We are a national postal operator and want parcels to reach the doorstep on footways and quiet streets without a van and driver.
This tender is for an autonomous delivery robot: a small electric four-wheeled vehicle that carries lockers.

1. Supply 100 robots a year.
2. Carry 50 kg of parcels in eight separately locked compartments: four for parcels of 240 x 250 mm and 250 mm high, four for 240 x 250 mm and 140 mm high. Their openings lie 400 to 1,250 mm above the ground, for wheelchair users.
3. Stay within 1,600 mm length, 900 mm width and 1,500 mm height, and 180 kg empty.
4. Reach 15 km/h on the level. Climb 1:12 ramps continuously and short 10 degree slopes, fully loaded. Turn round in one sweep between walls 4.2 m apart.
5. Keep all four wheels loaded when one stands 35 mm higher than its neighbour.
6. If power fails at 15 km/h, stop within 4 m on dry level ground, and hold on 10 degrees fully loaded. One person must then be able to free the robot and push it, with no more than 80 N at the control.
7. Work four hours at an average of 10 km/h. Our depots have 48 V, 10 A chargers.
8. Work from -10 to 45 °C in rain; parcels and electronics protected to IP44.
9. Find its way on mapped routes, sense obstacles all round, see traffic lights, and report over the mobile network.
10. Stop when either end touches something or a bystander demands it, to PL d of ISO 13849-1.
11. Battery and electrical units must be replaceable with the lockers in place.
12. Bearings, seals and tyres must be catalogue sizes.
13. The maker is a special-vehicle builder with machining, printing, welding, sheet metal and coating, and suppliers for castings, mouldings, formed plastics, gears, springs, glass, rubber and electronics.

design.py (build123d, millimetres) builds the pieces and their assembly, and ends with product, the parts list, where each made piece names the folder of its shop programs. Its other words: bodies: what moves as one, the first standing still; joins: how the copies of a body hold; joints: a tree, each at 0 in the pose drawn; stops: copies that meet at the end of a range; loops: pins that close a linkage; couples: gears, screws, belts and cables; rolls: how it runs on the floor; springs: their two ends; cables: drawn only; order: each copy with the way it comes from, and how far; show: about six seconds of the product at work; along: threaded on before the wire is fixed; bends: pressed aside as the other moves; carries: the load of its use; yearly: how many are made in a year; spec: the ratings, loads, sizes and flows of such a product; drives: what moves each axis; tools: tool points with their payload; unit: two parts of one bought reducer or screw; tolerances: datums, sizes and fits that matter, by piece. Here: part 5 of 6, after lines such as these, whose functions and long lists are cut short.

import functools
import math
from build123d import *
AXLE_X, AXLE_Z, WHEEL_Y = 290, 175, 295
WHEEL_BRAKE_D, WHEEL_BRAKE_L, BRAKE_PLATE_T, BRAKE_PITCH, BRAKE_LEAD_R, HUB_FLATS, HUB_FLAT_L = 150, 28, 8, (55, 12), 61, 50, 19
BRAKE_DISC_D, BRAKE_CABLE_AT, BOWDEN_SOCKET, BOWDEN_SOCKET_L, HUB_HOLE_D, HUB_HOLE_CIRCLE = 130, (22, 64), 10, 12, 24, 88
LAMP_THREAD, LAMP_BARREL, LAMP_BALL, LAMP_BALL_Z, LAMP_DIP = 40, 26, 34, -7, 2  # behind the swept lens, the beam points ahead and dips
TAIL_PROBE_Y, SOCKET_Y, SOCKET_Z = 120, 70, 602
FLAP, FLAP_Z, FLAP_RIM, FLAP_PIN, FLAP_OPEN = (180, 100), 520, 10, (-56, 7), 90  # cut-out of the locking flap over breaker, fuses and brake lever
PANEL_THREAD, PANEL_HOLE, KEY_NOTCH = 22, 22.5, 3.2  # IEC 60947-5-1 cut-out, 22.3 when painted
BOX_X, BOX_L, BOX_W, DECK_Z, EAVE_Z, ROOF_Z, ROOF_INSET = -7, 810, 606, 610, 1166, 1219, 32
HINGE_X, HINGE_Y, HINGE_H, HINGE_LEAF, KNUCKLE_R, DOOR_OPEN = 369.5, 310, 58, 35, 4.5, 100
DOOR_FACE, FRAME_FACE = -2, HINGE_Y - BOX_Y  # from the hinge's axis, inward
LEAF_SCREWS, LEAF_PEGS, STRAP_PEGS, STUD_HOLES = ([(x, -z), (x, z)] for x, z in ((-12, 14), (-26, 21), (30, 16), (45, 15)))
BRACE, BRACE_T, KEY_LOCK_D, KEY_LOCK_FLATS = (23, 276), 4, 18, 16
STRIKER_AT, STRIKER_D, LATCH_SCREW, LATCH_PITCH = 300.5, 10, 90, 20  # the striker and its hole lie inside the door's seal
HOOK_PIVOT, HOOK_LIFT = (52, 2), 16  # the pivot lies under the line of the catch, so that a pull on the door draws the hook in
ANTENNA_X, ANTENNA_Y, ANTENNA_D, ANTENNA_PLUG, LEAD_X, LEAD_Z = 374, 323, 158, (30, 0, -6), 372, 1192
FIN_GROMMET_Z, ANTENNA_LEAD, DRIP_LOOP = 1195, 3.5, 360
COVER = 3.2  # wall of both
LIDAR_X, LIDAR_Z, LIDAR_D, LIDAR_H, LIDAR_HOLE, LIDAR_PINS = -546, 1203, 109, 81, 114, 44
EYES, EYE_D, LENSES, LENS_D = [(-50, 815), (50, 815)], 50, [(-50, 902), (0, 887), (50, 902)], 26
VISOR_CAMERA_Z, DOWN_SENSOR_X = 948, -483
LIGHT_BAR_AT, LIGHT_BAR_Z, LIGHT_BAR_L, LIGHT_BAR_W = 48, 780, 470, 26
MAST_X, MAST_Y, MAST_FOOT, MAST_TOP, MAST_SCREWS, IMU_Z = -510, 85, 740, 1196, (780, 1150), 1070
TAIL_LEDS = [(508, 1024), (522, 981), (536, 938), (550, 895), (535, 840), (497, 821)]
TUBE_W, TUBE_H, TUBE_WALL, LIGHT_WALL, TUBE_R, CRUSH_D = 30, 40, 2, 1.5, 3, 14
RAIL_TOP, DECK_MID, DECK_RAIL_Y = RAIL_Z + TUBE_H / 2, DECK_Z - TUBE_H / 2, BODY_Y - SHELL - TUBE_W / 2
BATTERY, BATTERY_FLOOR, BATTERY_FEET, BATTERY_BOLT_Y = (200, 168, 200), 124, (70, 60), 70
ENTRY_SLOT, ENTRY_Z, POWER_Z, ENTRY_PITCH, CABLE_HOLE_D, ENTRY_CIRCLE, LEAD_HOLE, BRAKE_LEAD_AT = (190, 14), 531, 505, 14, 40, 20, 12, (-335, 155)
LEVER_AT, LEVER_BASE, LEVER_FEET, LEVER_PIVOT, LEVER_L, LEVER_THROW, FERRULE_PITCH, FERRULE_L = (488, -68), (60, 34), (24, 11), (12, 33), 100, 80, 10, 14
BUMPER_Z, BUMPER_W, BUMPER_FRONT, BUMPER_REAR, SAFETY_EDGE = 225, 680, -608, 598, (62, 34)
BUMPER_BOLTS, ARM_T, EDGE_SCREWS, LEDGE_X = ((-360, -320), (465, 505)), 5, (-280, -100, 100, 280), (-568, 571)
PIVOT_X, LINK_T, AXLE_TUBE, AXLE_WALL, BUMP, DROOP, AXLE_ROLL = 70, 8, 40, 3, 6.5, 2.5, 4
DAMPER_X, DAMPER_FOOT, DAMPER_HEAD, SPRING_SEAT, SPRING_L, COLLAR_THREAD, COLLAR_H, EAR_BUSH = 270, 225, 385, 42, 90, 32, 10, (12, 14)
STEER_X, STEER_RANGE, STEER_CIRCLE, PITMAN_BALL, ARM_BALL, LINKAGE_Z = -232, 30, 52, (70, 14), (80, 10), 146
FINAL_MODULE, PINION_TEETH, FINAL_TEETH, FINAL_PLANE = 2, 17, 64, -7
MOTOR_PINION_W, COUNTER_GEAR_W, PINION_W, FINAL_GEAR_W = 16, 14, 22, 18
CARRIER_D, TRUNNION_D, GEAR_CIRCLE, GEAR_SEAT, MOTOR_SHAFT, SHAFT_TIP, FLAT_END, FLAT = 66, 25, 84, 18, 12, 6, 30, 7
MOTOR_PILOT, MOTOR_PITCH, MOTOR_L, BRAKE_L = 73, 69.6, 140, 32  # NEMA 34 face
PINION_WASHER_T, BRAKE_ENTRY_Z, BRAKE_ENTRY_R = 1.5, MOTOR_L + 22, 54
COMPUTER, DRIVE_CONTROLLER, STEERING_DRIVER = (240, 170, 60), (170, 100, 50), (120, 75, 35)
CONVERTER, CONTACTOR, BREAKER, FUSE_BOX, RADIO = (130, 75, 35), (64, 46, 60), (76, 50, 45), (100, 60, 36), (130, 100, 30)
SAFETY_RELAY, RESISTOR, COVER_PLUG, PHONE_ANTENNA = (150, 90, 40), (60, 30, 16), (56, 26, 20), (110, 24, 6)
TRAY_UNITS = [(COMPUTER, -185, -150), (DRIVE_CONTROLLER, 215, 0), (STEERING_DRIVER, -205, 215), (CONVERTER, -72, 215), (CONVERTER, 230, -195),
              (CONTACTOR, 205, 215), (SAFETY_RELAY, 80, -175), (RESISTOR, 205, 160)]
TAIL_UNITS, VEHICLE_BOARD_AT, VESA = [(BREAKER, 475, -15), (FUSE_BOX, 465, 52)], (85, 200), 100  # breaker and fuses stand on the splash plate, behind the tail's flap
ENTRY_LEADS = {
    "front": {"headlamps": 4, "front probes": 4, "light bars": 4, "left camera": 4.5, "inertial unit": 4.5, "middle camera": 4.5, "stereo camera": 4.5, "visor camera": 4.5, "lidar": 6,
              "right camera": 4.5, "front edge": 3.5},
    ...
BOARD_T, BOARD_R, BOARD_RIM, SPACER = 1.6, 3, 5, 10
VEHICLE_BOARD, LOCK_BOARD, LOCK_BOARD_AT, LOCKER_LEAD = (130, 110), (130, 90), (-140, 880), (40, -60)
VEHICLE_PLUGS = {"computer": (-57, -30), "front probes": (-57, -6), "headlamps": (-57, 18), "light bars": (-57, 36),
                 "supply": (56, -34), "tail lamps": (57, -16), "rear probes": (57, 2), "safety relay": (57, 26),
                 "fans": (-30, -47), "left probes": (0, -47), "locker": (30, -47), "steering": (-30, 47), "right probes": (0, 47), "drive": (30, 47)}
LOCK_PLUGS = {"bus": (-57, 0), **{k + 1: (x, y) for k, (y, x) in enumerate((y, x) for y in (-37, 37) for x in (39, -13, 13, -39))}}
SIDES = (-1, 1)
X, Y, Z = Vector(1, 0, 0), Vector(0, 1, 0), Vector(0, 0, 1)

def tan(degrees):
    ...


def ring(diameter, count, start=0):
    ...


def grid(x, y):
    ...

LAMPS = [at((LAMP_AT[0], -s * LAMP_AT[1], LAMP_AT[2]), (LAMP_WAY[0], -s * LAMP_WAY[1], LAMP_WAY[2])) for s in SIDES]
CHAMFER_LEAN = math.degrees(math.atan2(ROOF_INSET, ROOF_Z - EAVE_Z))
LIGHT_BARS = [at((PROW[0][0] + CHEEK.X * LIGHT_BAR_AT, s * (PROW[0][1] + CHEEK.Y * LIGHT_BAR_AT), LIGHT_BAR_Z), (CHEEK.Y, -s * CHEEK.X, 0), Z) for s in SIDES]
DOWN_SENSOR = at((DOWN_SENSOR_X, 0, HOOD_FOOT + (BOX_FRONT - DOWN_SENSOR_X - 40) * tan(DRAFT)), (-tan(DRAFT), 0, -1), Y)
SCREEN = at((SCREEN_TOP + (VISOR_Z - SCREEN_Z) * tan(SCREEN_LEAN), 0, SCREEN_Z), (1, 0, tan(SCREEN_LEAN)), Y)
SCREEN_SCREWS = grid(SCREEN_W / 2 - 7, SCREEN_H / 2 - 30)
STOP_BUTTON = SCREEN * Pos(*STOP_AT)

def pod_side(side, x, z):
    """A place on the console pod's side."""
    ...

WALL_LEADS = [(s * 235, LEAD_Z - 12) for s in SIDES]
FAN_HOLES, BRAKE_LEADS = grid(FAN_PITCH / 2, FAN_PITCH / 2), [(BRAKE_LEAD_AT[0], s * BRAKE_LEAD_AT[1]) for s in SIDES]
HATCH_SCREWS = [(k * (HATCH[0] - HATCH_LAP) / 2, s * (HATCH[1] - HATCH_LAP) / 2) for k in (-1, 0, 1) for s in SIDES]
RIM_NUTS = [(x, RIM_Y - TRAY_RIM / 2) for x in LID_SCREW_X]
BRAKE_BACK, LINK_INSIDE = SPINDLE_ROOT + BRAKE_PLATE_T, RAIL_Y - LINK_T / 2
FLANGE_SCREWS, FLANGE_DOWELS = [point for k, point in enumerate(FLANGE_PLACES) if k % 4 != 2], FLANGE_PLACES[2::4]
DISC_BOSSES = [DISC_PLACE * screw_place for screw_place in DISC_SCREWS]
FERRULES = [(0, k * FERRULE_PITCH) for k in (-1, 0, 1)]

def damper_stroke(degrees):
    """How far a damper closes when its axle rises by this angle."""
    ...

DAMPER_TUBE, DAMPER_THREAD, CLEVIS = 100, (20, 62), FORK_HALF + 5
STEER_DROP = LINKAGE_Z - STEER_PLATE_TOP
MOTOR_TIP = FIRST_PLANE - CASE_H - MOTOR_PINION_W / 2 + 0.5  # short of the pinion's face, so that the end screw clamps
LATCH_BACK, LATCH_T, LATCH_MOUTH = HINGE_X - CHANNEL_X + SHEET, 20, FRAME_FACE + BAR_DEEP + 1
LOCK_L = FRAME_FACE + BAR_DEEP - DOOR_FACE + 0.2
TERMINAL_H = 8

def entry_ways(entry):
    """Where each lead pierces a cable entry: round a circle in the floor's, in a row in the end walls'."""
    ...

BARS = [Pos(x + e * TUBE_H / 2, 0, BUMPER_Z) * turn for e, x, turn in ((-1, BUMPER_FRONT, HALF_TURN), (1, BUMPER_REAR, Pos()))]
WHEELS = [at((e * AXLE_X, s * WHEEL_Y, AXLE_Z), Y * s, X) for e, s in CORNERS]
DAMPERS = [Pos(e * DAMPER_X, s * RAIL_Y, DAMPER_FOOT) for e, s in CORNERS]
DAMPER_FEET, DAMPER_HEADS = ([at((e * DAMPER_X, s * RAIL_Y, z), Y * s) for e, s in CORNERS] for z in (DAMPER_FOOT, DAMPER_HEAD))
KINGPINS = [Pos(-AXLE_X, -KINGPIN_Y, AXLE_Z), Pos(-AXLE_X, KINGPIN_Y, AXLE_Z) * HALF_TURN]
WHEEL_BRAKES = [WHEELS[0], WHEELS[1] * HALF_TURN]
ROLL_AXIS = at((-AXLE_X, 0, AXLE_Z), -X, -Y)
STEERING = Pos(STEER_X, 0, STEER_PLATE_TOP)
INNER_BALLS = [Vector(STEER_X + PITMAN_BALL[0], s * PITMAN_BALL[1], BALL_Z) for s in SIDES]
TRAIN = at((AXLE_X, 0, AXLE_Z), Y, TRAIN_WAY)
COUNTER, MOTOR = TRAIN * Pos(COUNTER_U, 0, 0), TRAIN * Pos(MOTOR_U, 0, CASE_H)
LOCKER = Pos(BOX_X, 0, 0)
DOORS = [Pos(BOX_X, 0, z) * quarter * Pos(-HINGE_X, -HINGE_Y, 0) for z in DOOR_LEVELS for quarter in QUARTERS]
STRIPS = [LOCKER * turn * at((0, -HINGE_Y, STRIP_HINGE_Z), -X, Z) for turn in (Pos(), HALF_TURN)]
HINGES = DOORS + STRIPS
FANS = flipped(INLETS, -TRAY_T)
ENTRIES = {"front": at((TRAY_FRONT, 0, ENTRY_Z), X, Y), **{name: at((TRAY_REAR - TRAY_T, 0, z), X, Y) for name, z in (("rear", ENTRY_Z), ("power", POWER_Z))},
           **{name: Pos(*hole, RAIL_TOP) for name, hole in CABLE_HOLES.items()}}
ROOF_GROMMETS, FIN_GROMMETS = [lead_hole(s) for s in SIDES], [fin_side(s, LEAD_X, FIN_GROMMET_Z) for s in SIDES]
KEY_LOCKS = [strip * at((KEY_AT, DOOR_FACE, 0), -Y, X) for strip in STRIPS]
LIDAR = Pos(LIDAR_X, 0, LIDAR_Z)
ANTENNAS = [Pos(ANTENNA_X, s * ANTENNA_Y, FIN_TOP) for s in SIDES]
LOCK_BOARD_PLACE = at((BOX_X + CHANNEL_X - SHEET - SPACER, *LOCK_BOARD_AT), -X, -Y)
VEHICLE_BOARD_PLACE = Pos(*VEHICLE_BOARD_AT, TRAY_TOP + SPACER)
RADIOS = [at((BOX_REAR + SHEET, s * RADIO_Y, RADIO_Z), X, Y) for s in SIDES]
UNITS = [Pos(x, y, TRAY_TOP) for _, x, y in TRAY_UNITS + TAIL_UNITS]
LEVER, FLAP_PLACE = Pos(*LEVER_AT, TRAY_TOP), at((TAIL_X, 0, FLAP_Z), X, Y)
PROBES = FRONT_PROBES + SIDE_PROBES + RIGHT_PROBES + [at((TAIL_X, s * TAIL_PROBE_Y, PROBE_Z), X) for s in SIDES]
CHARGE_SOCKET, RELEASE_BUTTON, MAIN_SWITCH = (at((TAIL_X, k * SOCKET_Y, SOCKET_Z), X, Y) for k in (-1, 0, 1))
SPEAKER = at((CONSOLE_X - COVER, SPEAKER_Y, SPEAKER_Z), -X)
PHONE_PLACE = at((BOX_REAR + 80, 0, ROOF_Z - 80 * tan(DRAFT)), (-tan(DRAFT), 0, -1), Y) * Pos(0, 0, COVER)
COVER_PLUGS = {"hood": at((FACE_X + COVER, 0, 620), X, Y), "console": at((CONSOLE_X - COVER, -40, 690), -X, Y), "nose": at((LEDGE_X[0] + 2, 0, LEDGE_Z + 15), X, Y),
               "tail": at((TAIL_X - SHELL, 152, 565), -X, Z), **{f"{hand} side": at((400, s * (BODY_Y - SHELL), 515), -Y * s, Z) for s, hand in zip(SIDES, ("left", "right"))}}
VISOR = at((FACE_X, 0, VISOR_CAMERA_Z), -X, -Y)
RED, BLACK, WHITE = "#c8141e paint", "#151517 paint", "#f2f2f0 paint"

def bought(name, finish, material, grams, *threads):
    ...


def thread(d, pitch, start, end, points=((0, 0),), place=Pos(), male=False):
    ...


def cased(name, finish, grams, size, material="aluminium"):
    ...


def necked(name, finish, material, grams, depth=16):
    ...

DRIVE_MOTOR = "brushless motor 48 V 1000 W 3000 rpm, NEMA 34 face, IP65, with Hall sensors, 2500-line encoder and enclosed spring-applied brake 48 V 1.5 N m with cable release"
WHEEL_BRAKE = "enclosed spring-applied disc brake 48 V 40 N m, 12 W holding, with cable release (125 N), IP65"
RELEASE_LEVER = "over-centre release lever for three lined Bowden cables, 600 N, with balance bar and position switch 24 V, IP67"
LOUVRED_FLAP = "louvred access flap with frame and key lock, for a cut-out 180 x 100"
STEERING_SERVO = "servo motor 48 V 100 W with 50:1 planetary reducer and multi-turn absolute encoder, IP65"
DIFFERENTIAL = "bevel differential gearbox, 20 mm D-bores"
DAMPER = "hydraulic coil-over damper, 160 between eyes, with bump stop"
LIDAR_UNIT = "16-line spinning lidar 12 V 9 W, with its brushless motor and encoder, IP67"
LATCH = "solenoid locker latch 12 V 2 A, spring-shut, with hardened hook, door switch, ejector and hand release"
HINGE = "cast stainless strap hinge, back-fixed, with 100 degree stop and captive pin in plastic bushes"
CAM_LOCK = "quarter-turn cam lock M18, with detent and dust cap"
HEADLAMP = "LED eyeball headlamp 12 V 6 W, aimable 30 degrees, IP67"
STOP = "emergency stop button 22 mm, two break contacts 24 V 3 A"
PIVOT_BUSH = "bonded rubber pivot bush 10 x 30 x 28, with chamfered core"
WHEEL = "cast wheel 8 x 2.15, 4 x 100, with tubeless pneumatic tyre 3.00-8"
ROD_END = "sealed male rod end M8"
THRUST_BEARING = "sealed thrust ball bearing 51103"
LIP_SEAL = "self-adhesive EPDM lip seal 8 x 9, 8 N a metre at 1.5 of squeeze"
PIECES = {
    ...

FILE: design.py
    "Lidar screw": bought("socket cap screw 1/4-20 x 1/2 with thread lock", "stainless steel", "stainless steel", 6, thread(6.35, 1.27, 0, -12.7, male=True)),
    "Board spacer": bought("hexagon spacer M3 x 10", "brass", "brass", 2, thread(3, 0.5, 0, SPACER)),
    **dict.fromkeys(("Panel nut", "Probe nut"), bought("panel nut M22 x 1", "zinc steel", "brass", 8, thread(PANEL_THREAD, 1, 0, 4))),
    "Frame nut": bought("knurled rivet nut M4, flush head", "zinc steel", "steel", 1.3, thread(4, 0.7, -4, -10)),
    "Damper bush": bought("PTFE-lined wrapped bush 12 x 14 x 8", "bronze", "phosphor bronze", 2.5),
    "Grease nipple": bought("grease nipple DIN 71412 M6", "zinc steel", "steel", 2.5, thread(6, 1, 0, -6, male=True)),
    "Drain plug": bought("drain plug M10 with bonded seal", "zinc steel", "steel", 15, thread(10, 1.5, 0, -12, male=True)),
    "Level plug": bought("filler and level plug M10 with bonded seal", "zinc steel", "steel", 15, thread(10, 1.5, 0, -12, male=True)),
    **{name: bought(LIP_SEAL, "black rubber", "rubber EPDM", grams) for name, grams in (("Lower gasket", 23), ("Upper gasket", 18), ("Strip gasket", 20))},
    **{name: bought("self-adhesive foam tape 14 x 1.5", "black rubber", "foam", grams) for name, grams in (("Hatch gasket", 3), ("Lid gasket", 7))},
    "Hinge pad": bought("self-adhesive foam tape 8 x 3", "black rubber", "foam", 0.2),
    "Lidar seal": bought("self-adhesive foam tape 10 x 4", "black rubber", "foam", 2),
    "Shaft seal": bought("radial shaft seal 20 x 30 x 7 NBR", "black rubber", "rubber NBR", 6),
    "Breather": bought("gear case breather M10", "brass", "brass", 14, thread(10, 1.5, 0, -9, male=True)),
    "Bar cap": bought("ribbed tube plug 40 x 30", "black plastic", "LDPE", 7),
    **dict.fromkeys(("Front grommet", "Rear grommet", "Power grommet"), bought("membrane cable entry for a slot 190 x 14, IP65", "black rubber", "rubber EPDM", 22)),
    **dict.fromkeys(("Battery grommet", "Steering grommet", "Drive grommet"), bought("membrane cable entry for a 40 hole, IP65", "black rubber", "rubber EPDM", 10)),
    "Lead grommet": bought("rubber grommet for a 12 hole", "black rubber", "rubber EPDM", 1.2),
    "Antenna grommet": bought("split sealing grommet for a 12 hole and a 3.5 lead, IP67", "black rubber", "rubber EPDM", 1.2),
    "Tail flap frame": bought(LOUVRED_FLAP, RED, "ASA", 35),
    "Tail flap": bought(LOUVRED_FLAP, RED, "ASA", 85),
    "Release lever base": bought(RELEASE_LEVER, BLACK, "aluminium", 120, thread(4, 0.7, 0, 8, grid(*LEVER_FEET))),
    "Release lever": bought(RELEASE_LEVER, "#e8c31a paint", "aluminium", 45),
    "Finger pull": bought("knob M4", "chrome", "zinc", 9, thread(4, 0.7, 0, 8)),

    "Tyre": bought(WHEEL, "black rubber", "rubber NR", 1700),
    "Rim": bought(WHEEL, "#202022 paint", "aluminium", 1250, *(thread(4, 0.7, 0, -12, place=boss) for boss in DISC_BOSSES)),
    "Safety edge": bought("rubber safety edge 12 V with 8k2 end resistor", "black rubber", "rubber EPDM", 620, thread(5, 0.8, 0, 12, [(y, 0) for y in EDGE_SCREWS], Location(Plane.YZ))),
    "Pivot bush": bought(PIVOT_BUSH, "black rubber", "rubber NR", 28),
    "Pivot bush core": bought(PIVOT_BUSH, "zinc steel", "steel", 26),
    "Damper body": bought(DAMPER, BLACK, "steel", 260, thread(COLLAR_THREAD, 1.5, *DAMPER_THREAD, male=True)),
    "Damper rod": bought(DAMPER, "chrome", "steel", 190),
    "Thrust bearing lower race": bought(THRUST_BEARING, "steel", "steel", 12),
    "Thrust bearing upper race": bought(THRUST_BEARING, "steel", "steel", 12),
    "Rod end": bought(ROD_END, "zinc steel", "steel", 30, thread(8, 1.25, 14, 42, place=Location(Plane.YZ), male=True)),
    "Rod end ball": bought(ROD_END, "steel", "steel", 10),
    "Steering reducer": bought(STEERING_SERVO, "aluminium", "aluminium", 1000, thread(5, 0.8, 0, 10, ring(STEER_CIRCLE, 4, 45))),
    "Steering motor": bought(STEERING_SERVO, BLACK, "aluminium", 750),
    "Steering encoder": bought(STEERING_SERVO, "black plastic", "PA6", 90),
    "Steering shaft": bought(STEERING_SERVO, "steel", "steel", 85, thread(6, 1, STEER_DROP + 0.5, STEER_DROP + 14)),
    "Differential": bought(DIFFERENTIAL, "cast iron", "cast iron", 1150, thread(6, 1, FINAL_PLANE - FINAL_GEAR_W / 2, FINAL_PLANE - FINAL_GEAR_W / 2 - 9, ring(GEAR_CIRCLE, 6))),
    "Side gear": bought(DIFFERENTIAL, "steel", "steel", 110),
    "Drive motor housing": bought(DRIVE_MOTOR, BLACK, "aluminium", 700),
    "Drive motor stator": bought(DRIVE_MOTOR, "copper", "steel", 2150),
    "Drive motor rotor": bought(DRIVE_MOTOR, "steel", "steel", 1490, thread(4, 0.7, MOTOR_TIP, MOTOR_TIP + 12)),
    "Brake": bought(DRIVE_MOTOR, "zinc steel", "steel", 800),
    "Brake disc": bought(DRIVE_MOTOR, "#4a4038 plastic", "bakelite", 70),
    "Drive encoder": bought(DRIVE_MOTOR, "black plastic", "PA6", 60),
    "Wheel brake": bought(WHEEL_BRAKE, BLACK, "steel", 2400, thread(6, 1, BRAKE_BACK, BRAKE_BACK + 10, grid(*BRAKE_PITCH))),
    "Wheel brake disc": bought(WHEEL_BRAKE, "steel", "steel", 375),

    "Hinge fixed leaf": bought(HINGE, BLACK, "stainless steel", 150, thread(5, 0.8, -FRAME_FACE, 0.5, LEAF_SCREWS, Location(Plane.XZ))),
    "Hinge moving leaf": bought(HINGE, BLACK, "stainless steel", 125),
    "Latch": bought(LATCH, "zinc steel", "steel", 140, thread(4, 0.7, LATCH_BACK, LATCH_BACK + 10, [(LATCH_SCREW, s * LATCH_PITCH) for s in SIDES], Location(Plane.YZ))),
    "Latch hook": bought(LATCH, "zinc steel", "steel", 12),
    "Key lock": bought(CAM_LOCK, "chrome", "zinc", 30, thread(KEY_LOCK_D, 1, 0, 1 - LOCK_L, male=True)),
    "Key lock plug": bought(CAM_LOCK, "chrome", "brass", 22, thread(4, 0.7, -LOCK_L - 1.8, 8 - LOCK_L)),
    "Key lock nut": bought("lock nut M18 x 1", "zinc steel", "steel", 4, thread(KEY_LOCK_D, 1, 0, 3)),

    "Battery": bought("lithium battery 48 V 30 Ah, 80 A, with protection board, thermistor, fuse, key input, diode-protected 10 A charge port and keyed plug, IP67",
                      "#1c1d20 plastic", "ABS", 9000, thread(6, 1, 0, 12, grid(*BATTERY_FEET))),
    "Computer": cased("rugged navigation computer 12 V 80 W with GPU, Ethernet, USB and CAN", BLACK, 3200, COMPUTER),
    "Drive controller": cased("brushless motor controller 48 V, 25 A rated, 50 A peak, CAN, safe torque off", "aluminium", 900, DRIVE_CONTROLLER),
    "Steering driver": cased("servo driver 48 V, 4 A rated, 10 A peak, CAN, safe torque off", "aluminium", 350, STEERING_DRIVER),
    "Converter": cased("isolated DC-DC converter 48 V to 12 V 15 A", "aluminium", 520, CONVERTER),
    "Contactor": cased("DC contactor 48 V 100 A, coil 12 V 4 W, with mirror contact", "black plastic", 380, CONTACTOR, "PA6-GF30"),
    "Breaker": cased("surface-mount DC circuit breaker 48 V 70 A, IP67", "black plastic", 180, BREAKER, "PA6-GF30"),
    "Fuse box": cased("sealed fuse box 58 V, one MIDI way and three blade ways, with minus bus, IP67", "black plastic", 220, FUSE_BOX, "PA6-GF30"),
    "Safety relay": cased("configurable safety relay 12 V 3 W, PL d: two-channel stop input, two 8k2 edge inputs, force-guided contacts 60 V 3 A", "#e8c31a plastic", 380, SAFETY_RELAY, "PA6-GF30"),

    "Precharge resistor": cased("aluminium-housed resistor 220 ohm 25 W", "aluminium", 45, RESISTOR),
    "Cover plug": bought("keyed latching connector pair, 12 poles, 60 V 13 A, IP67, on an adhesive mount", "black plastic", "PA6", 32),
    "Router antenna": bought("adhesive LTE antenna with SMA lead", "black plastic", "ABS", 18),
    "Router": cased("4G router 12 V 6 W", BLACK, 380, RADIO),
    "Satellite receiver": cased("two-antenna RTK satellite receiver 12 V 4 W", "aluminium", 420, RADIO),
    "Fan": bought("fan 80 x 80 x 25, 12 V 2 W, 60 m3/h free, drawing in at its tapped face, with finger guards", "black plastic", "PBT-GF30", 95, thread(4, 0.7, 0, 10, FAN_HOLES)),
    "Fan filter": bought("louvred fan filter 80, IP54", "black plastic", "ABS", 35),
    "Antenna": bought("survey GNSS antenna 5 V 0.2 W, IP67", "#f2f2f0 plastic", "ASA", 420, thread(15.88, 2.309, 0, 18)),
    "Antenna stud": bought("antenna adapter M8 to 5/8-11", "stainless steel", "stainless steel", 55, thread(8, 1.25, 0, -14, male=True), thread(15.88, 2.309, 8, 22, male=True)),
    "Lidar base": bought(LIDAR_UNIT, "#b9bcc0 paint", "aluminium", 330, thread(6.35, 1.27, 0, 11)),
    "Lidar window": bought(LIDAR_UNIT, "#16307a plastic", "PC", 50),
    "Lidar cap": bought(LIDAR_UNIT, "#b9bcc0 paint", "aluminium", 130),
    "Lidar rotor": bought(LIDAR_UNIT, "black plastic", "aluminium", 350),
    "Camera": bought("USB camera 5 V 2 W with lens", BLACK, "aluminium", 90, thread(3, 0.5, 0, 7, [(10 * s, -10 * s) for s in SIDES])),
    "Stereo camera": bought("USB stereo camera 5 V 4 W, 100 mm base", BLACK, "aluminium", 380, thread(3, 0.5, 0, 7, [(25 * s, 0) for s in SIDES])),
    "Visor camera": bought("USB traffic light camera 5 V 1 W, IP67", "black plastic", "ABS", 25),
    "Inertial unit": bought("inertial measurement unit 5 V 1 W, USB", "#d2691e paint", "aluminium", 70, thread(3, 0.5, 0, 7, [(18 * s, 0) for s in SIDES])),
    "Ground sensor": necked("side-window range sensor 12 V 1 W, beam 15 degrees down, RS-485, IP67", "black plastic", "ABS", 60),
    "Ultrasonic probe": necked("ultrasonic sensor 12 V 0.3 W, RS-485, IP67", "#d4d6d8 paint", "PBT-GF30", 14, 20),
    "Light bar": bought("LED light bar 12 V 5 W", "white plastic", "PC", 110),
    "Tail lamp": bought("LED tail lamp module 12 V 2 W", "#a3141c plastic", "PC", 40),
    "Headlamp": bought(HEADLAMP, "chrome", "aluminium", 70, thread(LAMP_THREAD, 1.5, 0, -LAMP_BARREL, male=True)),
    "Headlamp projector": bought(HEADLAMP, "#eef2f5 paint", "aluminium", 35),
    "Headlamp lens": bought(HEADLAMP, "clear", "PC", 6),
    "Touch screen": bought("outdoor touch screen 15.6 inch 12 V 18 W, IP65", "#0c0d10 plastic", "glass", 2100, thread(4, 0.7, 0, 6, SCREEN_SCREWS)),
    "Speaker": bought("waterproof speaker 50 mm, 8 ohm 3 W", "black plastic", "ABS", 60),
    "Emergency stop button": necked(STOP, "#e8c31a plastic", "PA6", 45, 42),
    "Emergency stop head": bought(STOP, "#d01818 plastic", "PA6", 15),
    "Charge socket": necked("charging socket 60 V 10 A with pilot contacts and cap, IP67", "black plastic", "PA6", 35, 24),
    "Main switch": necked("key switch 60 V 2 A, IP65", "black plastic", "PA6", 60, 40),
    "Brake release button": necked("push button 22 mm, 24 V 2 A, IP67", "black plastic", "PA6", 25, 30),
}


# ---------------------------------------------------------------- what moves as one, and what holds it together

def n(piece, *numbers):
    """Copies of a piece by their numbers."""
    return [f"{piece}-{k}" for k in numbers]


def one(*pieces):
    return [f"{piece}-1" for piece in pieces]


def kth(k, *pieces):
    """The k-th copy of each piece."""
    return [f"{piece}-{k}" for piece in pieces]


def batch(piece, size, *ks):
    """The k-th batches of a piece whose copies come so many at a time."""
    return n(piece, *(size * (k - 1) + i + 1 for k in ks for i in range(size)))


def join(kind, first, second):
    """Joins copy to copy down two lists; a single copy is joined to all of the other list."""
    first, second = ([names] if isinstance(names, str) else names for names in (first, second))
    count = max(len(first), len(second))
    return [[a, b, kind] for a, b in zip(first * (count // len(first)), second * (count // len(second)))]


HANDS = ((1, "left"), (2, "right"))
WHEEL_NAMES = [f"{end} {hand} wheel" for end in ("front", "rear") for _, hand in HANDS]
FOUR, EIGHT = range(1, 5), range(1, 9)
DOOR_PANS = n("Lower door", *FOUR) + n("Upper door", *FOUR) + n("Service strip", 1, 2)
GASKETS = n("Lower gasket", *FOUR) + n("Upper gasket", *FOUR) + n("Strip gasket", 1, 2)
STIFFENERS = n("Lower stiffener", *FOUR) + n("Upper stiffener", *FOUR)
SWING_LINKS = n("Front swing link", 1, 2) + n("Swing link", 1, 2)
INNER_JOINT, OUTER_JOINT = {1: 1, 2: 3}, {1: 2, 2: 4}  # the rod ends of each tie rod
MOTOR_PARTS = one("Drive motor housing", "Drive motor stator", "Brake", "Drive encoder")
SERVO_PARTS = one("Steering reducer", "Steering motor", "Steering encoder")
CASE_BEARINGS = n("Differential bearing outer ring", 1, 2) + n("Countershaft bearing outer ring", 1, 2)


def links(axle):
    """Both links of the first or second axle, with their bushes and brace."""
    return SWING_LINKS[2 * axle - 2:2 * axle] + [f"Link brace-{axle}"] + [name for piece in ("Pivot sleeve", "Pivot bush", "Damper bush", "Brace bolt") for name in batch(piece, 2, axle)]


def wheel(k):
    return kth(k, "Rim", "Tyre", "Wheel disc") + batch("Wheel stud", 4, k) + batch("Wheel nut", 4, k) + batch("Disc screw", 2, k)


def leaf(k):
    return [DOOR_PANS[k - 1], GASKETS[k - 1], *kth(k, "Door brace", "Hinge moving leaf", "Hinge pad")] + batch("Hinge stud", 2, k) + batch("Hinge nut", 2, k)


BODIES = {
    "chassis": one("Main rail"),
    "front swing frame": links(1) + one("Swing cross tube", "Roll housing") + n("Roll bush", 1, 2) + n("Grease nipple", 3),
    "front axle": one("Front beam", "Roll pin", "Roll washer", "Roll screw", "Steering plate") + SERVO_PARTS + n("Reducer screw", *FOUR)
    + [name for k, _ in HANDS for name in kth(k, "Yoke", "Kingpin", "Kingpin washer", "Kingpin nut", "Thrust bearing upper race")],
    "pitman arm": one("Steering shaft", "Steering key", "Pitman hub", "Pitman arm", "Pitman washer", "Pitman screw") + n("Rod end ball", 1, 3) + n("Rod end bolt", 1, 3),
    **{f"{hand} tie rod": [f"Tie rod-{k}"] + batch("Rod end", 2, k) + batch("Jam nut", 2, k) for k, hand in HANDS},
    **{f"{hand} knuckle": kth(k, "Knuckle block", "Grease nipple", "Spindle", "Steering arm", "Thrust bearing lower race", "Hub spacer", "Hub washer", "Hub nut", "Brake plate", "Wheel brake")
       + batch("Brake screw", 4, k) + n("Kingpin bush", k, k + 2) + n("Hub bearing inner ring", k, k + 2) + kth(OUTER_JOINT[k], "Rod end ball", "Rod end bolt") for k, hand in HANDS},
    **{f"front {hand} wheel": wheel(k) + kth(k, "Front hub", "Wheel brake disc") + n("Hub bearing outer ring", k, k + 2) for k, hand in HANDS},
    "rear axle": links(2) + one("Left gear case", "Right gear case", "Breather", "Drain plug", "Level plug") + MOTOR_PARTS + CASE_BEARINGS + n("Case screw", *EIGHT)
    + batch("Flange screw", len(FLANGE_SCREWS), 1, 2) + n("Flange dowel", *FOUR) + n("Motor screw", *FOUR) + batch("Retainer screw", 3, 1, 2)
    + [name for k, _ in HANDS for name in kth(k, "Case dowel", "Axle flange", "Shaft seal", "Axle tube", "Bearing cup", "Wheel bearing outer ring", "Bearing retainer")],
    "differential": one("Differential", "Final gear") + batch("Gear screw", 6, 1) + n("Differential bearing inner ring", 1, 2),
    "countershaft": one("Countershaft", "Gear key", "Counter gear", "Gear spacer") + n("Countershaft bearing inner ring", 1, 2),
    "drive rotor": one("Drive motor rotor", "Brake disc", "Pinion key", "Motor pinion", "Pinion washer", "Pinion screw"),
    **{f"rear {hand} wheel": wheel(k + 2) + kth(k, "Half shaft", "Side gear", "Wheel bearing inner ring", "Hub key", "Rear hub") + kth(k + 2, "Hub washer", "Hub nut") for k, hand in HANDS},
    **{f"damper {k}": kth(k, "Damper body", "Damper sleeve", "Damper foot bolt", "Damper foot nut") + n("Spring collar", k, k + 4) for k in FOUR},
    **{f"damper rod {k}": [f"Damper rod-{k}"] for k in FOUR},
    **{f"door {k}": leaf(k) + [STIFFENERS[k - 1]] + kth(k, "Striker", "Striker stud") for k in EIGHT},
    **{f"hook {k}": [f"Latch hook-{k}"] for k in EIGHT},
    **{f"{hand} strip": leaf(k + 8) + kth(k, "Key lock", "Key lock nut", "Finger pull", "Pull screw") for k, hand in HANDS},
    **{f"{hand} lock cam": kth(k, "Key lock plug", "Lock cam", "Cam screw") for k, hand in HANDS},
    "lidar rotor": one("Lidar rotor"),
    "tail flap": one("Tail flap"),
    "release lever": one("Release lever"),
}

POSTS = ["Corner post A-1", "Corner post B-2", "Corner post B-1", "Corner post A-2"]  # in the order of CORNERS
# What each lip seal closes against
DOOR_FRAMES = [*([POSTS[k - 1], f"{rail}-{2 - k % 2}", *kth(k, "Upright", "Mid rail")] for rail in ("Sill", "Top rail") for k in FOUR),
               *(n("Top rail", k) + n("Upright", k, k + 2) for k, _ in HANDS)]
TRAY_NUTS = 2 * len(HATCH_SCREWS) + len(RIM_NUTS)  # in each side
# Sealant isn't drawn: anaerobic on the gear case's joint, flanges, motor face and the threads and dowels that reach its 0.5 l of oil;
# polyurethane along the roof's edges, under the fins and their screws, on the locker's unwelded seams and the rims of hood, console and screen
JOINS = [
    *(seam for k, _ in HANDS for seam in join("weld", f"Main rail-{k}", n("End cross tube", 1, 2) + n("Battery cross tube", 1, 2) + n("Deck post", k, k + 2) + batch("Pivot hanger", 2, k) + batch("Damper lug", 2, k, k + 2))),
    *join("weld", n("Crush sleeve", *range(1, 13)), n("Main rail", 1, 1, 2, 2, 1, 1, 2, 2) + n("Battery cross tube", 1, 1, 2, 2)),
    *join("weld", n("Deck post", *FOUR), n("Deck cross tube", 1, 1, 3, 3)),
    *(seam for k in FOUR for seam in join("weld", f"Hanger post-{k}", batch("Pivot hanger", 2, 2 - k % 2) + n("Main rail", 2 - k % 2))),
    *join("weld", n("Battery tray nut", *FOUR), n("Crush sleeve", 9, 10, 11, 12)),
    *join("weld", "Electronics tray-1", n("Tray side", 1, 2)),
    *(fit for k, _ in HANDS for fit in join("press", f"Tray side-{k}", batch("Tray nut", TRAY_NUTS, k))),
    *join("press", "Electronics tray-1", n("Filter nut", *EIGHT)),
    *join("glue", n("Tray side", 1, 1, 2, 2) + one("Tray lid"), n("Hatch gasket", *FOUR) + one("Lid gasket")),
    *(seam for k, _ in HANDS for seam in join("weld", f"Deck rail-{k}", n("Deck cross tube", 1, 2, 3))),
    *(seam for part in ("Bumper bar-1", "Nose ledge-1", "Nose ledge-2") for seam in join("weld", part, n("Front bumper arm", 1, 2))),
    *(seam for part in ("Bumper bar-2", "Tail ledge-1") for seam in join("weld", part, n("Rear bumper arm", 1, 2))),
    *join("weld", n("Fender stay", *FOUR), n("Front bumper arm", 1, 2) + n("Rear bumper arm", 1, 2)),
    *join("crimp", n("Frame nut", *range(1, 17)), n("Main rail", 1, 2) * 4 + n("Deck rail", 1, 1, 1, 1, 2, 2, 2, 2)),  # rivet nuts are upset behind the wall
    *join("weld", "Battery tray-1", n("Battery hanger", 1, 2) + n("Battery side", 1, 2)),
    *join("weld", n("Battery side", 1, 1, 2, 2), n("Battery hanger", 1, 2)),
    *join("press", n("Bar cap", *FOUR), n("Bumper bar", 1, 1, 2, 2)),
    *join("weld", SWING_LINKS, n("Pivot sleeve", *FOUR)),
    *join("weld", SWING_LINKS, n("Swing cross tube", 1, 1) + n("Axle tube", 1, 2)),
    *join("press", n("Pivot bush", *FOUR), n("Pivot sleeve", *FOUR)),
    *join("press", n("Damper bush", *FOUR), SWING_LINKS),
    *join("weld", "Pitman hub-1", "Pitman arm-1"),
    *join("weld", "Front beam-1", n("Yoke", 1, 2) + one("Steering plate", "Roll pin")),
    *join("weld", "Swing cross tube-1", "Roll housing-1"),
    *join("press", "Roll housing-1", n("Roll bush", 1, 2)),
    *(fit for k, hub in enumerate(n("Front hub", 1, 2) + n("Rear hub", 1, 2), 1) for fit in join("press", hub, batch("Wheel stud", 4, k))),
    *join("weld", n("Knuckle block", 1, 2), n("Spindle", 1, 2) + n("Steering arm", 1, 2) + n("Brake plate", 1, 2)),
    *join("press", n("Knuckle block", 1, 2), n("Kingpin bush", *FOUR)),
    *join("press", n("Front hub", 1, 2), n("Hub bearing outer ring", *FOUR)),
    *join("weld", n("Axle tube", 1, 2), n("Axle flange", 1, 2) + n("Bearing cup", 1, 2)),
    *join("press", n("Axle flange", 1, 2), n("Shaft seal", 1, 2)),
    *join("press", "Left gear case-1", n("Case dowel", 1, 2)),
    *join("press", n("Axle flange", 1, 1, 2, 2), n("Flange dowel", *FOUR)),
    *join("press", one("Left gear case", "Right gear case"), CASE_BEARINGS),
    *join("press", "Differential-1", n("Differential bearing inner ring", 1, 2)),
    *join("press", "Countershaft-1", n("Countershaft bearing inner ring", 1, 2) + one("Counter gear")),
    *join("press", n("Half shaft", 1, 2), n("Wheel bearing inner ring", 1, 2)),
    *join("press", n("Bearing cup", 1, 2), n("Wheel bearing outer ring", 1, 2)),

    *join("weld", POSTS, n("Sill", 1, 2) + n("Sill", 1, 2) + n("Top rail", 1, 2) + n("Top rail", 1, 2)),
    *join("weld", n("Upright", *FOUR), n("Sill", 1, 2) + n("Sill", 1, 2) + n("Top rail", 1, 2) + n("Top rail", 1, 2)),
    *join("weld", n("Mid rail", *FOUR), POSTS + n("Upright", *FOUR)),
    *join("weld", "Locker floor-1", n("Sill", 1, 2) + n("Centre wall", 1, 2)),
    *join("weld", POSTS, n("Front wall", 1, 1) + n("Rear wall", 1, 1)),
    *join("weld", n("Upright", *FOUR), n("Centre wall", 1, 1, 2, 2)),
    *join("weld", n("Strip sill", 1, 2), n("Sill", 1, 2) + n("Upright", *FOUR)),
    *join("press", "Locker floor-1", n("Floor nut", *FOUR)),
    *join("press", "Roof-1", batch("Roof nut", 6, 1)),
    *join("press", "Front wall-1", batch("Cover nut", 4, 1, 2, 5) + n("Mast stud", *FOUR)),
    *join("press", "Rear wall-1", batch("Cover nut", 8, 2)),
    *join("press", "Sensor mast-1", n("Lidar shelf nut", 1, 2)),
    *join("press", one("Left fin", "Right fin"), n("Fin insert", 1, 2)),  # melted in with a hot tip
    *join("press", "Lidar shelf-1", "Lidar dowel-1"),
    *(fit for k, pan in enumerate(DOOR_PANS, 1) for fit in join("press", pan, batch("Hinge stud", 2, k))),
    *join("press", DOOR_PANS[:8], n("Striker stud", *EIGHT)),
    *join("glue", DOOR_PANS, n("Door brace", *range(1, len(HINGES) + 1))),
    *join("glue", DOOR_PANS[:8], STIFFENERS),
    *join("glue", DOOR_PANS, GASKETS),
    *(kth(k, "Hinge moving leaf", "Hinge pad") + ["glue"] for k in range(1, len(HINGES) + 1)),
    *join("glue", "Lidar base-1", "Lidar seal-1"),

    *join("glue", "Hood-1", one("Sensor window", "Camera visor") + n("Light bar lens", 1, 2) + n("Light bar", 1, 2)),
    *join("glue", "Camera visor-1", "Visor camera-1"),
    *join("glue", "Console-1", n("Tail lamp lens", 1, 2) + n("Tail lamp", 1, 2) + one("Speaker", "Router antenna")),
    *join("glue", one("Hood", "Console", "Nose cleat", "Tail", "Left side", "Right side"), batch("Cover plug", len(COVER_PLUGS), 1)),
    *join("glue", "Tail-1", "Tail flap frame-1"),
    *join("glue", "Nose-1", one("Nose cleat", "Bonnet cleat")),
    *join("glue", n("Cleat", *EIGHT), n("Left side", 1, 1) + n("Right side", 1, 1) + n("Tail", 1, 1, 1, 1)),
    *(bond for k, hand in HANDS for bond in join("glue", f"{hand.title()} side-1", [f"{hand.title()} fender cleat-1", f"Corner cleat-{k}"])),
]


# ---------------------------------------------------------------- motion

def toward(place, way=Z):
    """A direction of a place, in the product's frame."""
    return [round(v, 6) for v in (place * Pos(Vector(way))).position - place.position]


def hinge(name, fixed, moving, place, way=Z, **more):
    return {"name": name, "type": "hinge", "on": fixed, "moves": moving, "at": list(place.position), "axis": toward(place, way), **more}


AXLES = ["front swing frame", "front swing frame", "rear axle", "rear axle"]
JOINTS = [
    hinge("front suspension", "chassis", "front swing frame", Pos(-PIVOT_X, 0, AXLE_Z), Y, range=[-DROOP, BUMP]),
    hinge("rear suspension", "chassis", "rear axle", Pos(PIVOT_X, 0, AXLE_Z), -Y, range=[-DROOP, BUMP]),
    hinge("front roll", "front swing frame", "front axle", ROLL_AXIS, range=[-AXLE_ROLL, AXLE_ROLL]),  # keeps all four wheels on uneven ground
    *(hinge(f"damper foot {k}", AXLES[k - 1], f"damper {k}", DAMPER_FEET[k - 1]) for k in FOUR),
    *({**hinge(f"damper stroke {k}", f"damper {k}", f"damper rod {k}", DAMPERS[k - 1], -Z), "type": "slide", "range": [damper_stroke(-DROOP), damper_stroke(BUMP)]} for k in FOUR),
    hinge("steering", "front axle", "pitman arm", STEERING, range=[-STEER_RANGE, STEER_RANGE]),
    *(hinge(f"{hand} kingpin", "front axle", f"{hand} knuckle", KINGPINS[k - 1]) for k, hand in HANDS),
    *(hinge(f"{hand} tie rod", "pitman arm", f"{hand} tie rod", Pos(INNER_BALLS[k - 1])) for k, hand in HANDS),
    *(hinge(f"front {hand} wheel", f"{hand} knuckle", f"front {hand} wheel", Pos(WHEELS[k - 1].position), -Y) for k, hand in HANDS),
    hinge("drive", "rear axle", "differential", TRAIN, -Z),
    hinge("countershaft", "rear axle", "countershaft", COUNTER, -Z),
    hinge("drive rotor", "rear axle", "drive rotor", MOTOR, -Z),
    *(hinge(f"rear {hand} wheel", "rear axle", f"rear {hand} wheel", Pos(WHEELS[k + 1].position), -Y) for k, hand in HANDS),
    *(hinge(f"latch {k}", "chassis", f"hook {k}", DOORS[k - 1] * Pos(STRIKER_AT, *HOOK_PIVOT), -X, range=[0, HOOK_LIFT]) for k in EIGHT),
    # The hook only holds a door shut; once the latch has pushed it ajar, it is swung and pressed home by hand
    *(hinge(f"door {k}", "chassis", f"door {k}", DOORS[k - 1], -Z, range=[0, DOOR_OPEN], after={f"latch {k}": HOOK_LIFT}, holds_by=kth(k, "Striker", "Latch hook")) for k in EIGHT),
    *(hinge(f"{hand} strip", "chassis", f"{hand} strip", STRIPS[k - 1], -Z, range=[0, DOOR_OPEN], after={f"{hand} key": 90}, holds_by=kth(k, "Lock cam", "Top rail")) for k, hand in HANDS),
    *(hinge(f"{hand} key", f"{hand} strip", f"{hand} lock cam", KEY_LOCKS[k - 1], range=[0, 90], holds_by=kth(k, "Key lock plug", "Key lock")) for k, hand in HANDS),
    hinge("lidar", "chassis", "lidar rotor", LIDAR),
    hinge("tail flap", "chassis", "tail flap", FLAP_PLACE * Pos(0, *FLAP_PIN), X, range=[0, FLAP_OPEN], holds_by=one("Tail flap", "Tail flap frame")),
    hinge("brake release", "chassis", "release lever", LEVER * Pos(LEVER_PIVOT[0], 0, LEVER_PIVOT[1]), Y, range=[0, LEVER_THROW], after={"tail flap": FLAP_OPEN},
          holds_by=one("Release lever", "Release lever base")),
]


# ---------------------------------------------------------------- cables

def cable(d, colour, *way, bend=4):
    """Straight runs with bends of so many diameters. A body's name stands before the points that it carries; the chassis carries the first."""
    body, points, through = "chassis", [], []
    for item in way:
        if isinstance(item, str):
            body = item
        else:
            points.append((body, Vector(item)))
    runs = [b - a for (_, a), (_, b) in zip(points, points[1:])]
    for k, (body, point) in enumerate(points):
        before, after = runs[max(k - 1, 0)], runs[min(k, len(runs) - 1)]
        angle = before.get_angle(after)
        setback = min(max(bend * d * tan(angle / 2), 2), *(run.length * (0.9 if end else 0.48) for run, end in ((before, k == 1), (after, k == len(runs) - 1))))
        for run, side in ((before, -1), (after, 1)) if angle > 0.1 and setback > 1 else ((before, 0),):
            through.append([body, [round(v, 1) for v in point + run.normalized() * side * setback], [round(v, 3) for v in run.normalized()]])
    return {"d": d, "finish": f"{colour} rubber", "through": through}


def spot(place, x=0, y=0, z=0):
    return (place * Pos(x, y, z)).position


def rise(point, z):
    """From a terminal that looks up, to the height at which its cable runs."""
    return [point, Vector(point.X, point.Y, z)]


def drop(point, z):
    return rise(point, z)[::-1]


def hop(d, colour, start, end, z):
    return cable(d, colour, *rise(start, z), *drop(end, z))


def socket(unit, x):
    size = (TRAY_UNITS + TAIL_UNITS)[unit][0]
    return spot(UNITS[unit], x, 10 - size[1] / 2, size[2] + TERMINAL_H)


def radio_socket(k, x):
    return [spot(RADIOS[k], x, 10 - RADIO[1] / 2, RADIO[2] + TERMINAL_H + out) for out in (0, 28)]


def plug(name):
    return spot(VEHICLE_BOARD_PLACE, *VEHICLE_PLUGS[name], BOARD_T)


def back(place, depth, lead=30, x=0, y=0):
    """The straight end of a cable at the back of a unit."""
    return [spot(place, x, y, -depth - lead), spot(place, x, y, -depth)]


def link(d, start, end, *between):
    return cable(d, "black", *start[::-1], *between, *end)


COMPUTER_AT, DRIVE_AT, STEERING_AT, CONVERTER_AT, AUXILIARY_AT, CONTACTOR_AT, RELAY_AT, RESISTOR_AT, BREAKER_AT, FUSES_AT = range(len(UNITS))
LOW_RUN, MID_RUN, HIGH_RUN, TOP_RUN, OVER_LID, UNDER_RAIL, FRONT_RISER, REAR_RISER = 510, 525, 540, 548, 566, 382, -440, 465
BATTERY_TOP, POWER_RUN, BOWDEN_RUN, BOWDEN_Y, AXLE_LOOP_X = BATTERY_FLOOR + BATTERY[2] + 16, 523, 410, 165, 200
TAIL_POLES = {"release": -3, "rear probes": -1, "key": 1, "charge": 3}  # the same on both halves of the tail's plug


def outgoing(entry, lead, colour, terminal, *way):
    """From a terminal in the electronics box out through a cable entry."""
    inside, outside = {"front": (22, -19), "rear": (-30, 26)}.get(entry, (HIGH_RUN - RAIL_TOP, UNDER_RAIL - RAIL_TOP))
    inside, outside = (spot(ENTRIES[entry], *entry_ways(entry)[lead], run) for run in (inside, outside))
    return cable(ENTRY_LEADS[entry][lead], colour, *rise(terminal, inside.Z), inside, outside, *(point(outside) if callable(point) else point for point in way))


def to(x=None, y=None, z=None):
    """A point on a lead's way; what isn't given stays as it is just outside its cable entry."""
    return lambda start: Vector(*(old if new is None else new for old, new in zip(start, (x, y, z))))


def pole(cover, end, k):
    """The straight end of a lead at a cover's plug: -1 on the harness's side, 1 on the cover's."""
    return [spot(COVER_PLUGS[cover], end * (COVER_PLUG[0] / 2 + out), 3 * k, COVER_PLUG[2] / 2) for out in (24, 0)]


def from_battery(lead):
    """From the battery's plug up into the box."""
    hole = spot(ENTRIES["battery"], *entry_ways("battery")[lead])
    foot = Vector(hole.X, 45 + entry_ways("battery")[lead][1], BATTERY_TOP)
    return [*rise(foot, BATTERY_TOP + 26), (hole.X, hole.Y, UNDER_RAIL), (hole.X, hole.Y, ENTRY_Z)]


def power_lead(lead, colour, start, end):
    """From inside the box to what stands behind the tail's flap."""
    inside, outside = (spot(ENTRIES["power"], *entry_ways("power")[lead], run) for run in (-24, 26))
    return cable(ENTRY_LEADS["power"][lead], colour, *start, inside, outside, *end)


def fused(lead, colour, unit, x, way):
    return power_lead(lead, colour, rise(socket(unit, x), HIGH_RUN), drop(socket(FUSES_AT, way), POWER_RUN))


def hood_lead(lead, k, terminal):
    return outgoing("front", lead, "black", terminal, to(-465), (-465, -205 + 3 * k, 560), (-520, -150 + 3 * k, 680), *pole("hood", -1, k))


def console_lead(lead, k, colour, terminal):
    return outgoing("rear", lead, colour, terminal, to(425), (425, -200 + 3 * k, 600), (440, -200 + 3 * k, 710), *pole("console", -1, k))


def tail_loop(lead):
    end = pole("tail", -1, TAIL_POLES[lead])
    return [(440, end[0].Y + 50, 490), (500, end[0].Y + 50, 490), (end[0].X, end[0].Y, 490), end[1]]


def tail_lead(lead, terminal):
    return outgoing("rear", lead, "black", terminal, to(385), *tail_loop(lead))


def battery_to_tail(lead):
    """From the battery's plug, through the box, to the tail's."""
    way_out = spot(ENTRIES["rear"], *entry_ways("rear")[lead])
    return cable(ENTRY_LEADS["rear"][lead], "black", *from_battery(lead), way_out - X * 30, (385, way_out.Y, ENTRY_Z), *tail_loop(lead))


def tail_branch(lead, end):
    """On from the tail's plug, clear of the flap's opening."""
    start = pole("tail", 1, TAIL_POLES[lead])
    return link(ENTRY_LEADS["rear"][lead], start, end, (REAR_RISER, start[0].Y, start[0].Z), (REAR_RISER, end[0].Y, end[0].Z))


def axle_lead(lead, terminal, *end):
    """To the motor on the rear axle, round a loop that opens and closes as the axle swings."""
    return outgoing("drive", lead, "black", terminal, to(AXLE_LOOP_X, z=350), "rear axle", to(AXLE_LOOP_X, z=250), to(AXLE_X, z=225), *(spot(MOTOR, *point) for point in end))


def release_cable(k, *way):
    """A Bowden cable from the k-th ferrule of the release lever."""
    return cable(5, "grey", *rise(spot(LEVER, *FERRULES[k], -FERRULE_L), 350), *way, bend=12)


def wheel_release(side, hand):
    """Along the rail, and down in an open bow that follows springing and steering."""
    end = [spot(WHEEL_BRAKES[side > 0], *BRAKE_CABLE_AT, BRAKE_BACK - BOWDEN_SOCKET_L - out) for out in (80, 0)]
    return release_cable(side + 1, (400, side * BOWDEN_Y, 350), (310, side * BOWDEN_Y, BOWDEN_RUN), (-100, side * BOWDEN_Y, BOWDEN_RUN),
                         "front swing frame", (end[0].X, end[0].Y, BOWDEN_RUN - 10), f"{hand} knuckle", *end)


def mast_lead(k, lead, y, z):
    return outgoing("front", lead, "grey", socket(COMPUTER_AT, 14 * k - 80), to(FRONT_RISER), (FRONT_RISER, y, z), (MAST_X, y, z))


def radio_lead(k, lead, x):
    end = radio_socket(k, x)
    return outgoing("rear", lead, "grey", socket(COMPUTER_AT, 20 + 28 * k), to(REAR_RISER), *end[::-1])


def wheel_brake_lead(k, hand):
    """It hangs in a loop, and comes down the kingpin's axis, so that steering only twists it."""
    hole, gland = BRAKE_LEADS[k], spot(WHEEL_BRAKES[k], 0, BRAKE_LEAD_R, BRAKE_BACK - 8)
    return cable(6, "black", *rise(socket(RELAY_AT, 10 * k - 55), HIGH_RUN), (*hole, HIGH_RUN), (*hole, UNDER_RAIL), "front swing frame", (hole[0] - 45, hole[1], 335), (hole[0] - 25, hole[1], 280),
                 f"{hand} knuckle", spot(KINGPINS[k], z=BRAKE_LEAD_R + 60), spot(KINGPINS[k], z=BRAKE_LEAD_R), gland)


def antenna_lead(side):
    """It arches inside the fin, leaves it downhill, and hangs in a drip loop under the antenna."""
    start, end = radio_socket(1, 25 * side), spot(ANTENNAS[side > 0], *ANTENNA_PLUG) + Z * 8
    roof, fin, (y, level) = ROOF_GROMMETS[side > 0], FIN_GROMMETS[side > 0], WALL_LEADS[side > 0]
    return cable(ANTENNA_LEAD, "black", *start, (start[1].X - 8, start[1].Y, level), (start[1].X - 8, y, level), (LEAD_X, y, level), spot(roof, z=-12 / math.sin(math.radians(CHAMFER_LEAN))),
                 spot(roof, z=8), spot(fin, z=-9), spot(fin, z=16), (end.X - 10, side * DRIP_LOOP, FIN_GROMMET_Z - 10), (end.X, side * DRIP_LOOP, end.Z - 65), end - Z * 22, end)


def latch_lead(k):
    start, end = spot(LOCK_BOARD_PLACE, *LOCK_PLUGS[k], BOARD_T), spot(DOORS[k - 1], LATCH_BACK + LATCH_T / 2, LATCH_MOUTH + 73)
    return cable(4, "black", start, (start.X - 38, start.Y, start.Z), (start.X - 38, start.Y, end.Z), (end.X, start.Y, end.Z), end)


def edge_end(k):
    return [spot(BARS[k], z=-45), spot(BARS[k]), spot(BARS[k], TUBE_H / 2)]


def probe(k, shift=0):
    return [point + Z * shift for point in back(PROBES[k - 1], 20, 16)]


def light_bar(k, z):
    return back(LIGHT_BARS[k], COVER + 7, 28, z - LIGHT_BAR_Z)


def tail_lamp(k, led):
    return back(pod_side(SIDES[k], *TAIL_LEDS[led]), COVER + 4, 40)


def fan(k, side):
    return [spot(FANS[k], 30 * side, 30, z) for z in (45, 25)]


LOCK_BUS = spot(LOCK_BOARD_PLACE, *LOCK_PLUGS["bus"], BOARD_T)
# 48 V rail, 80 A from the battery, whose output the key switch turns on: breaker 70 A and fuse box, 10 mm2; 69 A at the peak of all its loads.
#   Fuses: 60 A for both drivers, 10 A for each converter, 3 A for the brakes.
#   Through the contactor, which the precharge resistor bridges: drive controller (50 A peak; motor 3 x 4 mm2, encoder and Hall lead)
#   and steering driver (10 A peak; motor lead, absolute encoder lead).
# Charging, 10 A: the socket goes to the battery's own charge port, behind its 10 A fuse and diode. It works with the key off, and the socket's pins are dead.
# 12 V computer rail, 15 A from converter 1: computer, and through its sockets lidar, cameras, inertial unit, screen, speaker,
#   router with its antenna, and satellite receiver, which feeds the two antennas on the roof.
# 12 V body rail, 15 A from converter 2: vehicle board, and through it lamps, fans, probes and ground sensor (RS-485 chains),
#   the lock board with its eight latches (2 A, one at a time), the drivers' logic, and the safety relay with the contactor's coil.
# Stop circuit: the safety relay watches both contacts of the stop button, both safety edges, the charging socket's pilot and the contactor's mirror contact.
#   It opens the contactor, both drivers' safe-torque-off inputs and the feed of all three brakes, which comes from the fuse box and no driver.
#   It stays open until the cause is gone and it is reset. After a bump it allows 2 s of drive away from the pressed edge, and none toward it.
#   The drive controller only asks it to lift the brakes. The button on the tail lifts them while it is held, with the drives off, to push the robot away.
#   Without power, the lever behind the tail's flap lifts all three by Bowden cables; its switch keeps the safety relay open until it is put back.
# CAN joins computer, vehicle board and both drivers. Thin black and grey cables carry both poles and their signals.
# Each cover is wired on the bench to its own plug; a loop in the harness lets the cover be lifted clear before that is parted.
# Ties on adhesive mounts grip the harness every 150 and on both sides of each grommet; ties and the units' own plugs aren't drawn
CABLES = [
    power_lead("plus", "red", from_battery("plus"), drop(socket(BREAKER_AT, -20), POWER_RUN)), power_lead("minus", "black", from_battery("minus"), drop(socket(FUSES_AT, -6), POWER_RUN)),
    hop(7, "red", socket(BREAKER_AT, 25), socket(FUSES_AT, 36), POWER_RUN), fused("drivers", "red", CONTACTOR_AT, -22, 26),
    hop(7, "red", socket(CONTACTOR_AT, 22), socket(DRIVE_AT, -10), HIGH_RUN), fused("drive minus", "black", DRIVE_AT, -30, -16),
    hop(7, "red", socket(CONTACTOR_AT, 13), socket(STEERING_AT, 10), TOP_RUN), fused("steering minus", "black", STEERING_AT, 22, 15),
    hop(3, "red", socket(CONTACTOR_AT, -14), socket(RESISTOR_AT, -18), MID_RUN), hop(3, "red", socket(CONTACTOR_AT, 5), socket(RESISTOR_AT, 10), MID_RUN),
    fused("converter 1", "black", CONVERTER_AT, 40, 5), fused("converter 2", "black", AUXILIARY_AT, 30, -27),
    hop(6, "black", socket(CONVERTER_AT, 10), socket(COMPUTER_AT, 80), TOP_RUN), hop(6, "black", socket(AUXILIARY_AT, -30), plug("supply"), MID_RUN),
    battery_to_tail("key"), battery_to_tail("charge"), tail_branch("key", back(MAIN_SWITCH, 40)), tail_branch("charge", back(CHARGE_SOCKET, 24)),

    axle_lead("drive motor", socket(DRIVE_AT, 25), (-65, -49, 90), (-15, -49, 90)),
    axle_lead("drive encoder", socket(DRIVE_AT, 55), (-70, 0, MOTOR_L + BRAKE_L + 8), (-23, 0, MOTOR_L + BRAKE_L + 8)),
    outgoing("steering", "steering motor", "black", socket(STEERING_AT, -10), "front axle", spot(STEERING, 10, 165, 160), spot(STEERING, 0, 90, 132), spot(STEERING, 0, 42, 132)),
    outgoing("steering", "steering encoder", "black", socket(STEERING_AT, -30), "front axle", spot(STEERING, 10, 170, 172), spot(STEERING, 0, 90, 161), spot(STEERING, 0, 34, 161)),
    hop(4, "violet", socket(COMPUTER_AT, 94), plug("computer"), HIGH_RUN), hop(4, "violet", socket(DRIVE_AT, -62), plug("drive"), MID_RUN),
    hop(4, "violet", socket(STEERING_AT, 44), plug("steering"), LOW_RUN),

    hop(5, "black", plug("safety relay"), socket(RELAY_AT, -5), LOW_RUN), fused("brakes", "black", RELAY_AT, -15, -37),
    hop(4, "yellow", socket(RELAY_AT, 5), socket(CONTACTOR_AT, -5), TOP_RUN), hop(4, "yellow", socket(RELAY_AT, 15), socket(DRIVE_AT, -48), MID_RUN),
    hop(4, "yellow", socket(RELAY_AT, -25), socket(STEERING_AT, 34), MID_RUN),
    axle_lead("motor brake", socket(RELAY_AT, 25), (-80, 0, BRAKE_ENTRY_Z), (-42, 0, BRAKE_ENTRY_Z)),
    power_lead("lever", "yellow", rise(socket(RELAY_AT, 62), MID_RUN), [spot(LEVER, x, 0, 20) for x in (-50, -8)]),
    *(wheel_release(s, hand) for s, (_, hand) in zip(SIDES, HANDS)),
    release_cable(1, (500, 110, 350), (470, 212, 395), "rear axle", *(spot(MOTOR, 0, -BRAKE_ENTRY_R - out, BRAKE_ENTRY_Z) for out in (110, 0))),
    *(wheel_brake_lead(k - 1, hand) for k, hand in HANDS),
    console_lead("stop", 2, "yellow", socket(RELAY_AT, 55)), cable(4, "yellow", *pole("console", 1, 2)[::-1], (425, 60, 730), (425, 200, 900), *back(STOP_BUTTON, 42, 25)),
    tail_lead("release", socket(RELAY_AT, 45)), tail_branch("release", back(RELEASE_BUTTON, 30)),
    outgoing("front", "front edge", "black", socket(RELAY_AT, -35), to(z=360), (-520, 0, BUMPER_Z - 45), *edge_end(0)),
    outgoing("drive", "rear edge", "black", socket(RELAY_AT, 35), (430, 0, UNDER_RAIL), (520, 0, UNDER_RAIL), (520, 0, 155), spot(BARS[1], z=155 - BUMPER_Z), *edge_end(1)[1:]),

    cable(3, "black", *rise(plug("fans"), LOW_RUN), *fan(1, -1)), link(3, fan(1, 1), fan(0, 1)),
    outgoing("front", "headlamps", "black", plug("headlamps"), to(z=340), (-440, 100, 310), (-490, 80, 280), (-510, -52, 255), *pole("nose", -1, 0)),
    link(4, pole("nose", 1, 0), back(LAMPS[1], LAMP_BARREL, 35, 4), (-530, 70, 300), (-485, 135, 325)),
    link(4, back(LAMPS[1], LAMP_BARREL, 20, -4), back(LAMPS[0], LAMP_BARREL, 20), (-492, 130, 335), (-492, -130, 335)),
    hood_lead("light bars", 0, plug("light bars")), link(4, pole("hood", 1, 0), light_bar(1, 600)), link(4, light_bar(1, 630), light_bar(0, 630)),
    console_lead("tail lamps", 0, "black", plug("tail lamps")), link(4, pole("console", 1, 0), tail_lamp(1, 5), (470, 60, 735)), link(4, tail_lamp(0, 4), tail_lamp(1, 4)),

    hood_lead("front probes", -2, plug("front probes")), link(4, pole("hood", 1, -2), back(DOWN_SENSOR, 16, 90, 4), (-520, 60, 580)),
    link(4, back(DOWN_SENSOR, 16, 55, -4), probe(1, -4)), link(4, probe(1, 4), probe(2, 4)),
    tail_lead("rear probes", plug("rear probes")), tail_branch("rear probes", probe(8, 4)), link(4, probe(8, -4), probe(7, -4), *((534, s * TAIL_PROBE_Y, 450) for s in (1, -1))),
    *(lead for s, (k, hand) in zip(SIDES, HANDS) for lead in (
        outgoing("rear", f"{hand} probes", "black", plug(f"{hand} probes"), to(400), (490, s * 170, 470), (450, s * 240, 463), *pole(f"{hand} side", -1, 0)),
        link(4, pole(f"{hand} side", 1, s), probe(2 * k + 1), (300, s * 300, 530)), link(4, pole(f"{hand} side", 1, -s), probe(2 * k + 2), (450, s * 250, 560)))),

    mast_lead(0, "left camera", *LENSES[0]), mast_lead(1, "inertial unit", 0, IMU_Z), mast_lead(2, "middle camera", *LENSES[1]), mast_lead(3, "stereo camera", 0, EYES[0][1]),
    mast_lead(6, "right camera", *LENSES[2]),
    hood_lead("visor camera", 2, socket(COMPUTER_AT, -24)), link(4.5, pole("hood", 1, 2), back(VISOR, -2, 25), (-545, 110, 660), (-545, 110, VISOR_CAMERA_Z)),
    outgoing("front", "lidar", "grey", socket(COMPUTER_AT, -10), to(FRONT_RISER), to(FRONT_RISER, z=IMU_Z), (MAST_X + 11, 0, LIDAR_Z - 45), (MAST_X + 11, 0, LIDAR_Z)),
    radio_lead(0, "router", -20), radio_lead(1, "receiver", -48),
    outgoing("rear", "screen", "grey", socket(COMPUTER_AT, 34), to(445), (415, -225, 730), (430, 100, 850), *back(SCREEN, 26, 50, -50, -60)),
    console_lead("speaker", -2, "grey", socket(COMPUTER_AT, 62)), link(3, pole("console", 1, -2), back(SPEAKER, -24, -20)),
    link(3, radio_socket(0, 30)[::-1], [spot(PHONE_PLACE, PHONE_ANTENNA[0] / 2 + out, 0, PHONE_ANTENNA[2] / 2) for out in (25, 0)], (455, -210, 1110), (470, 80, 1150)),
    *(antenna_lead(s) for s in SIDES),

    outgoing("rear", "locker", "black", plug("locker"), to(z=OVER_LID), spot(LOCKER, *LOCKER_LEAD, OVER_LID), spot(LOCKER, *LOCKER_LEAD, DECK_Z + 60), LOCK_BUS - X * 30, LOCK_BUS),
    *(latch_lead(k) for k in EIGHT),
]


# ---------------------------------------------------------------- order of assembly

def put(names, way=Z, travel=60, **more):
    return {"put": [names] if isinstance(names, str) else names, "from": list(way), "travel": travel, **more}


def steer(names, *path, **more):
    return {"put": names, "path": [list(move) for move in path], **more}


def each(piece, places, travel=60, first=1, way=Z):
    """Copies that come in along their places, one step for each direction."""
    steps = {}
    for k, place in enumerate(places, first):
        steps.setdefault(tuple(toward(place, way)), []).append(f"{piece}-{k}")
    return [put(names, direction, travel) for direction, names in steps.items()]


def past_link(piece, first, points, place, travel):
    """Screws that come in from the side, between the gear case and a swing link."""
    return [steer([f"{piece}-{k}"], Vector(toward(place)) * travel, Vector(toward(place, (*point, 0))).normalized() * 150) for k, point in enumerate(points, first)]


def group(name, first, *steps, **way_in):
    """What is built aside, and the step that brings it in."""
    return [{"group": name, "steps": [{"put": [first] if isinstance(first, str) else first}, *steps]}, {"put": [f"@{name}"], **way_in}]


def bring(way, travel):
    return {"from": list(way), "travel": travel}


def rings(bearing, k):
    return kth(k, f"{bearing} inner ring", f"{bearing} outer ring")
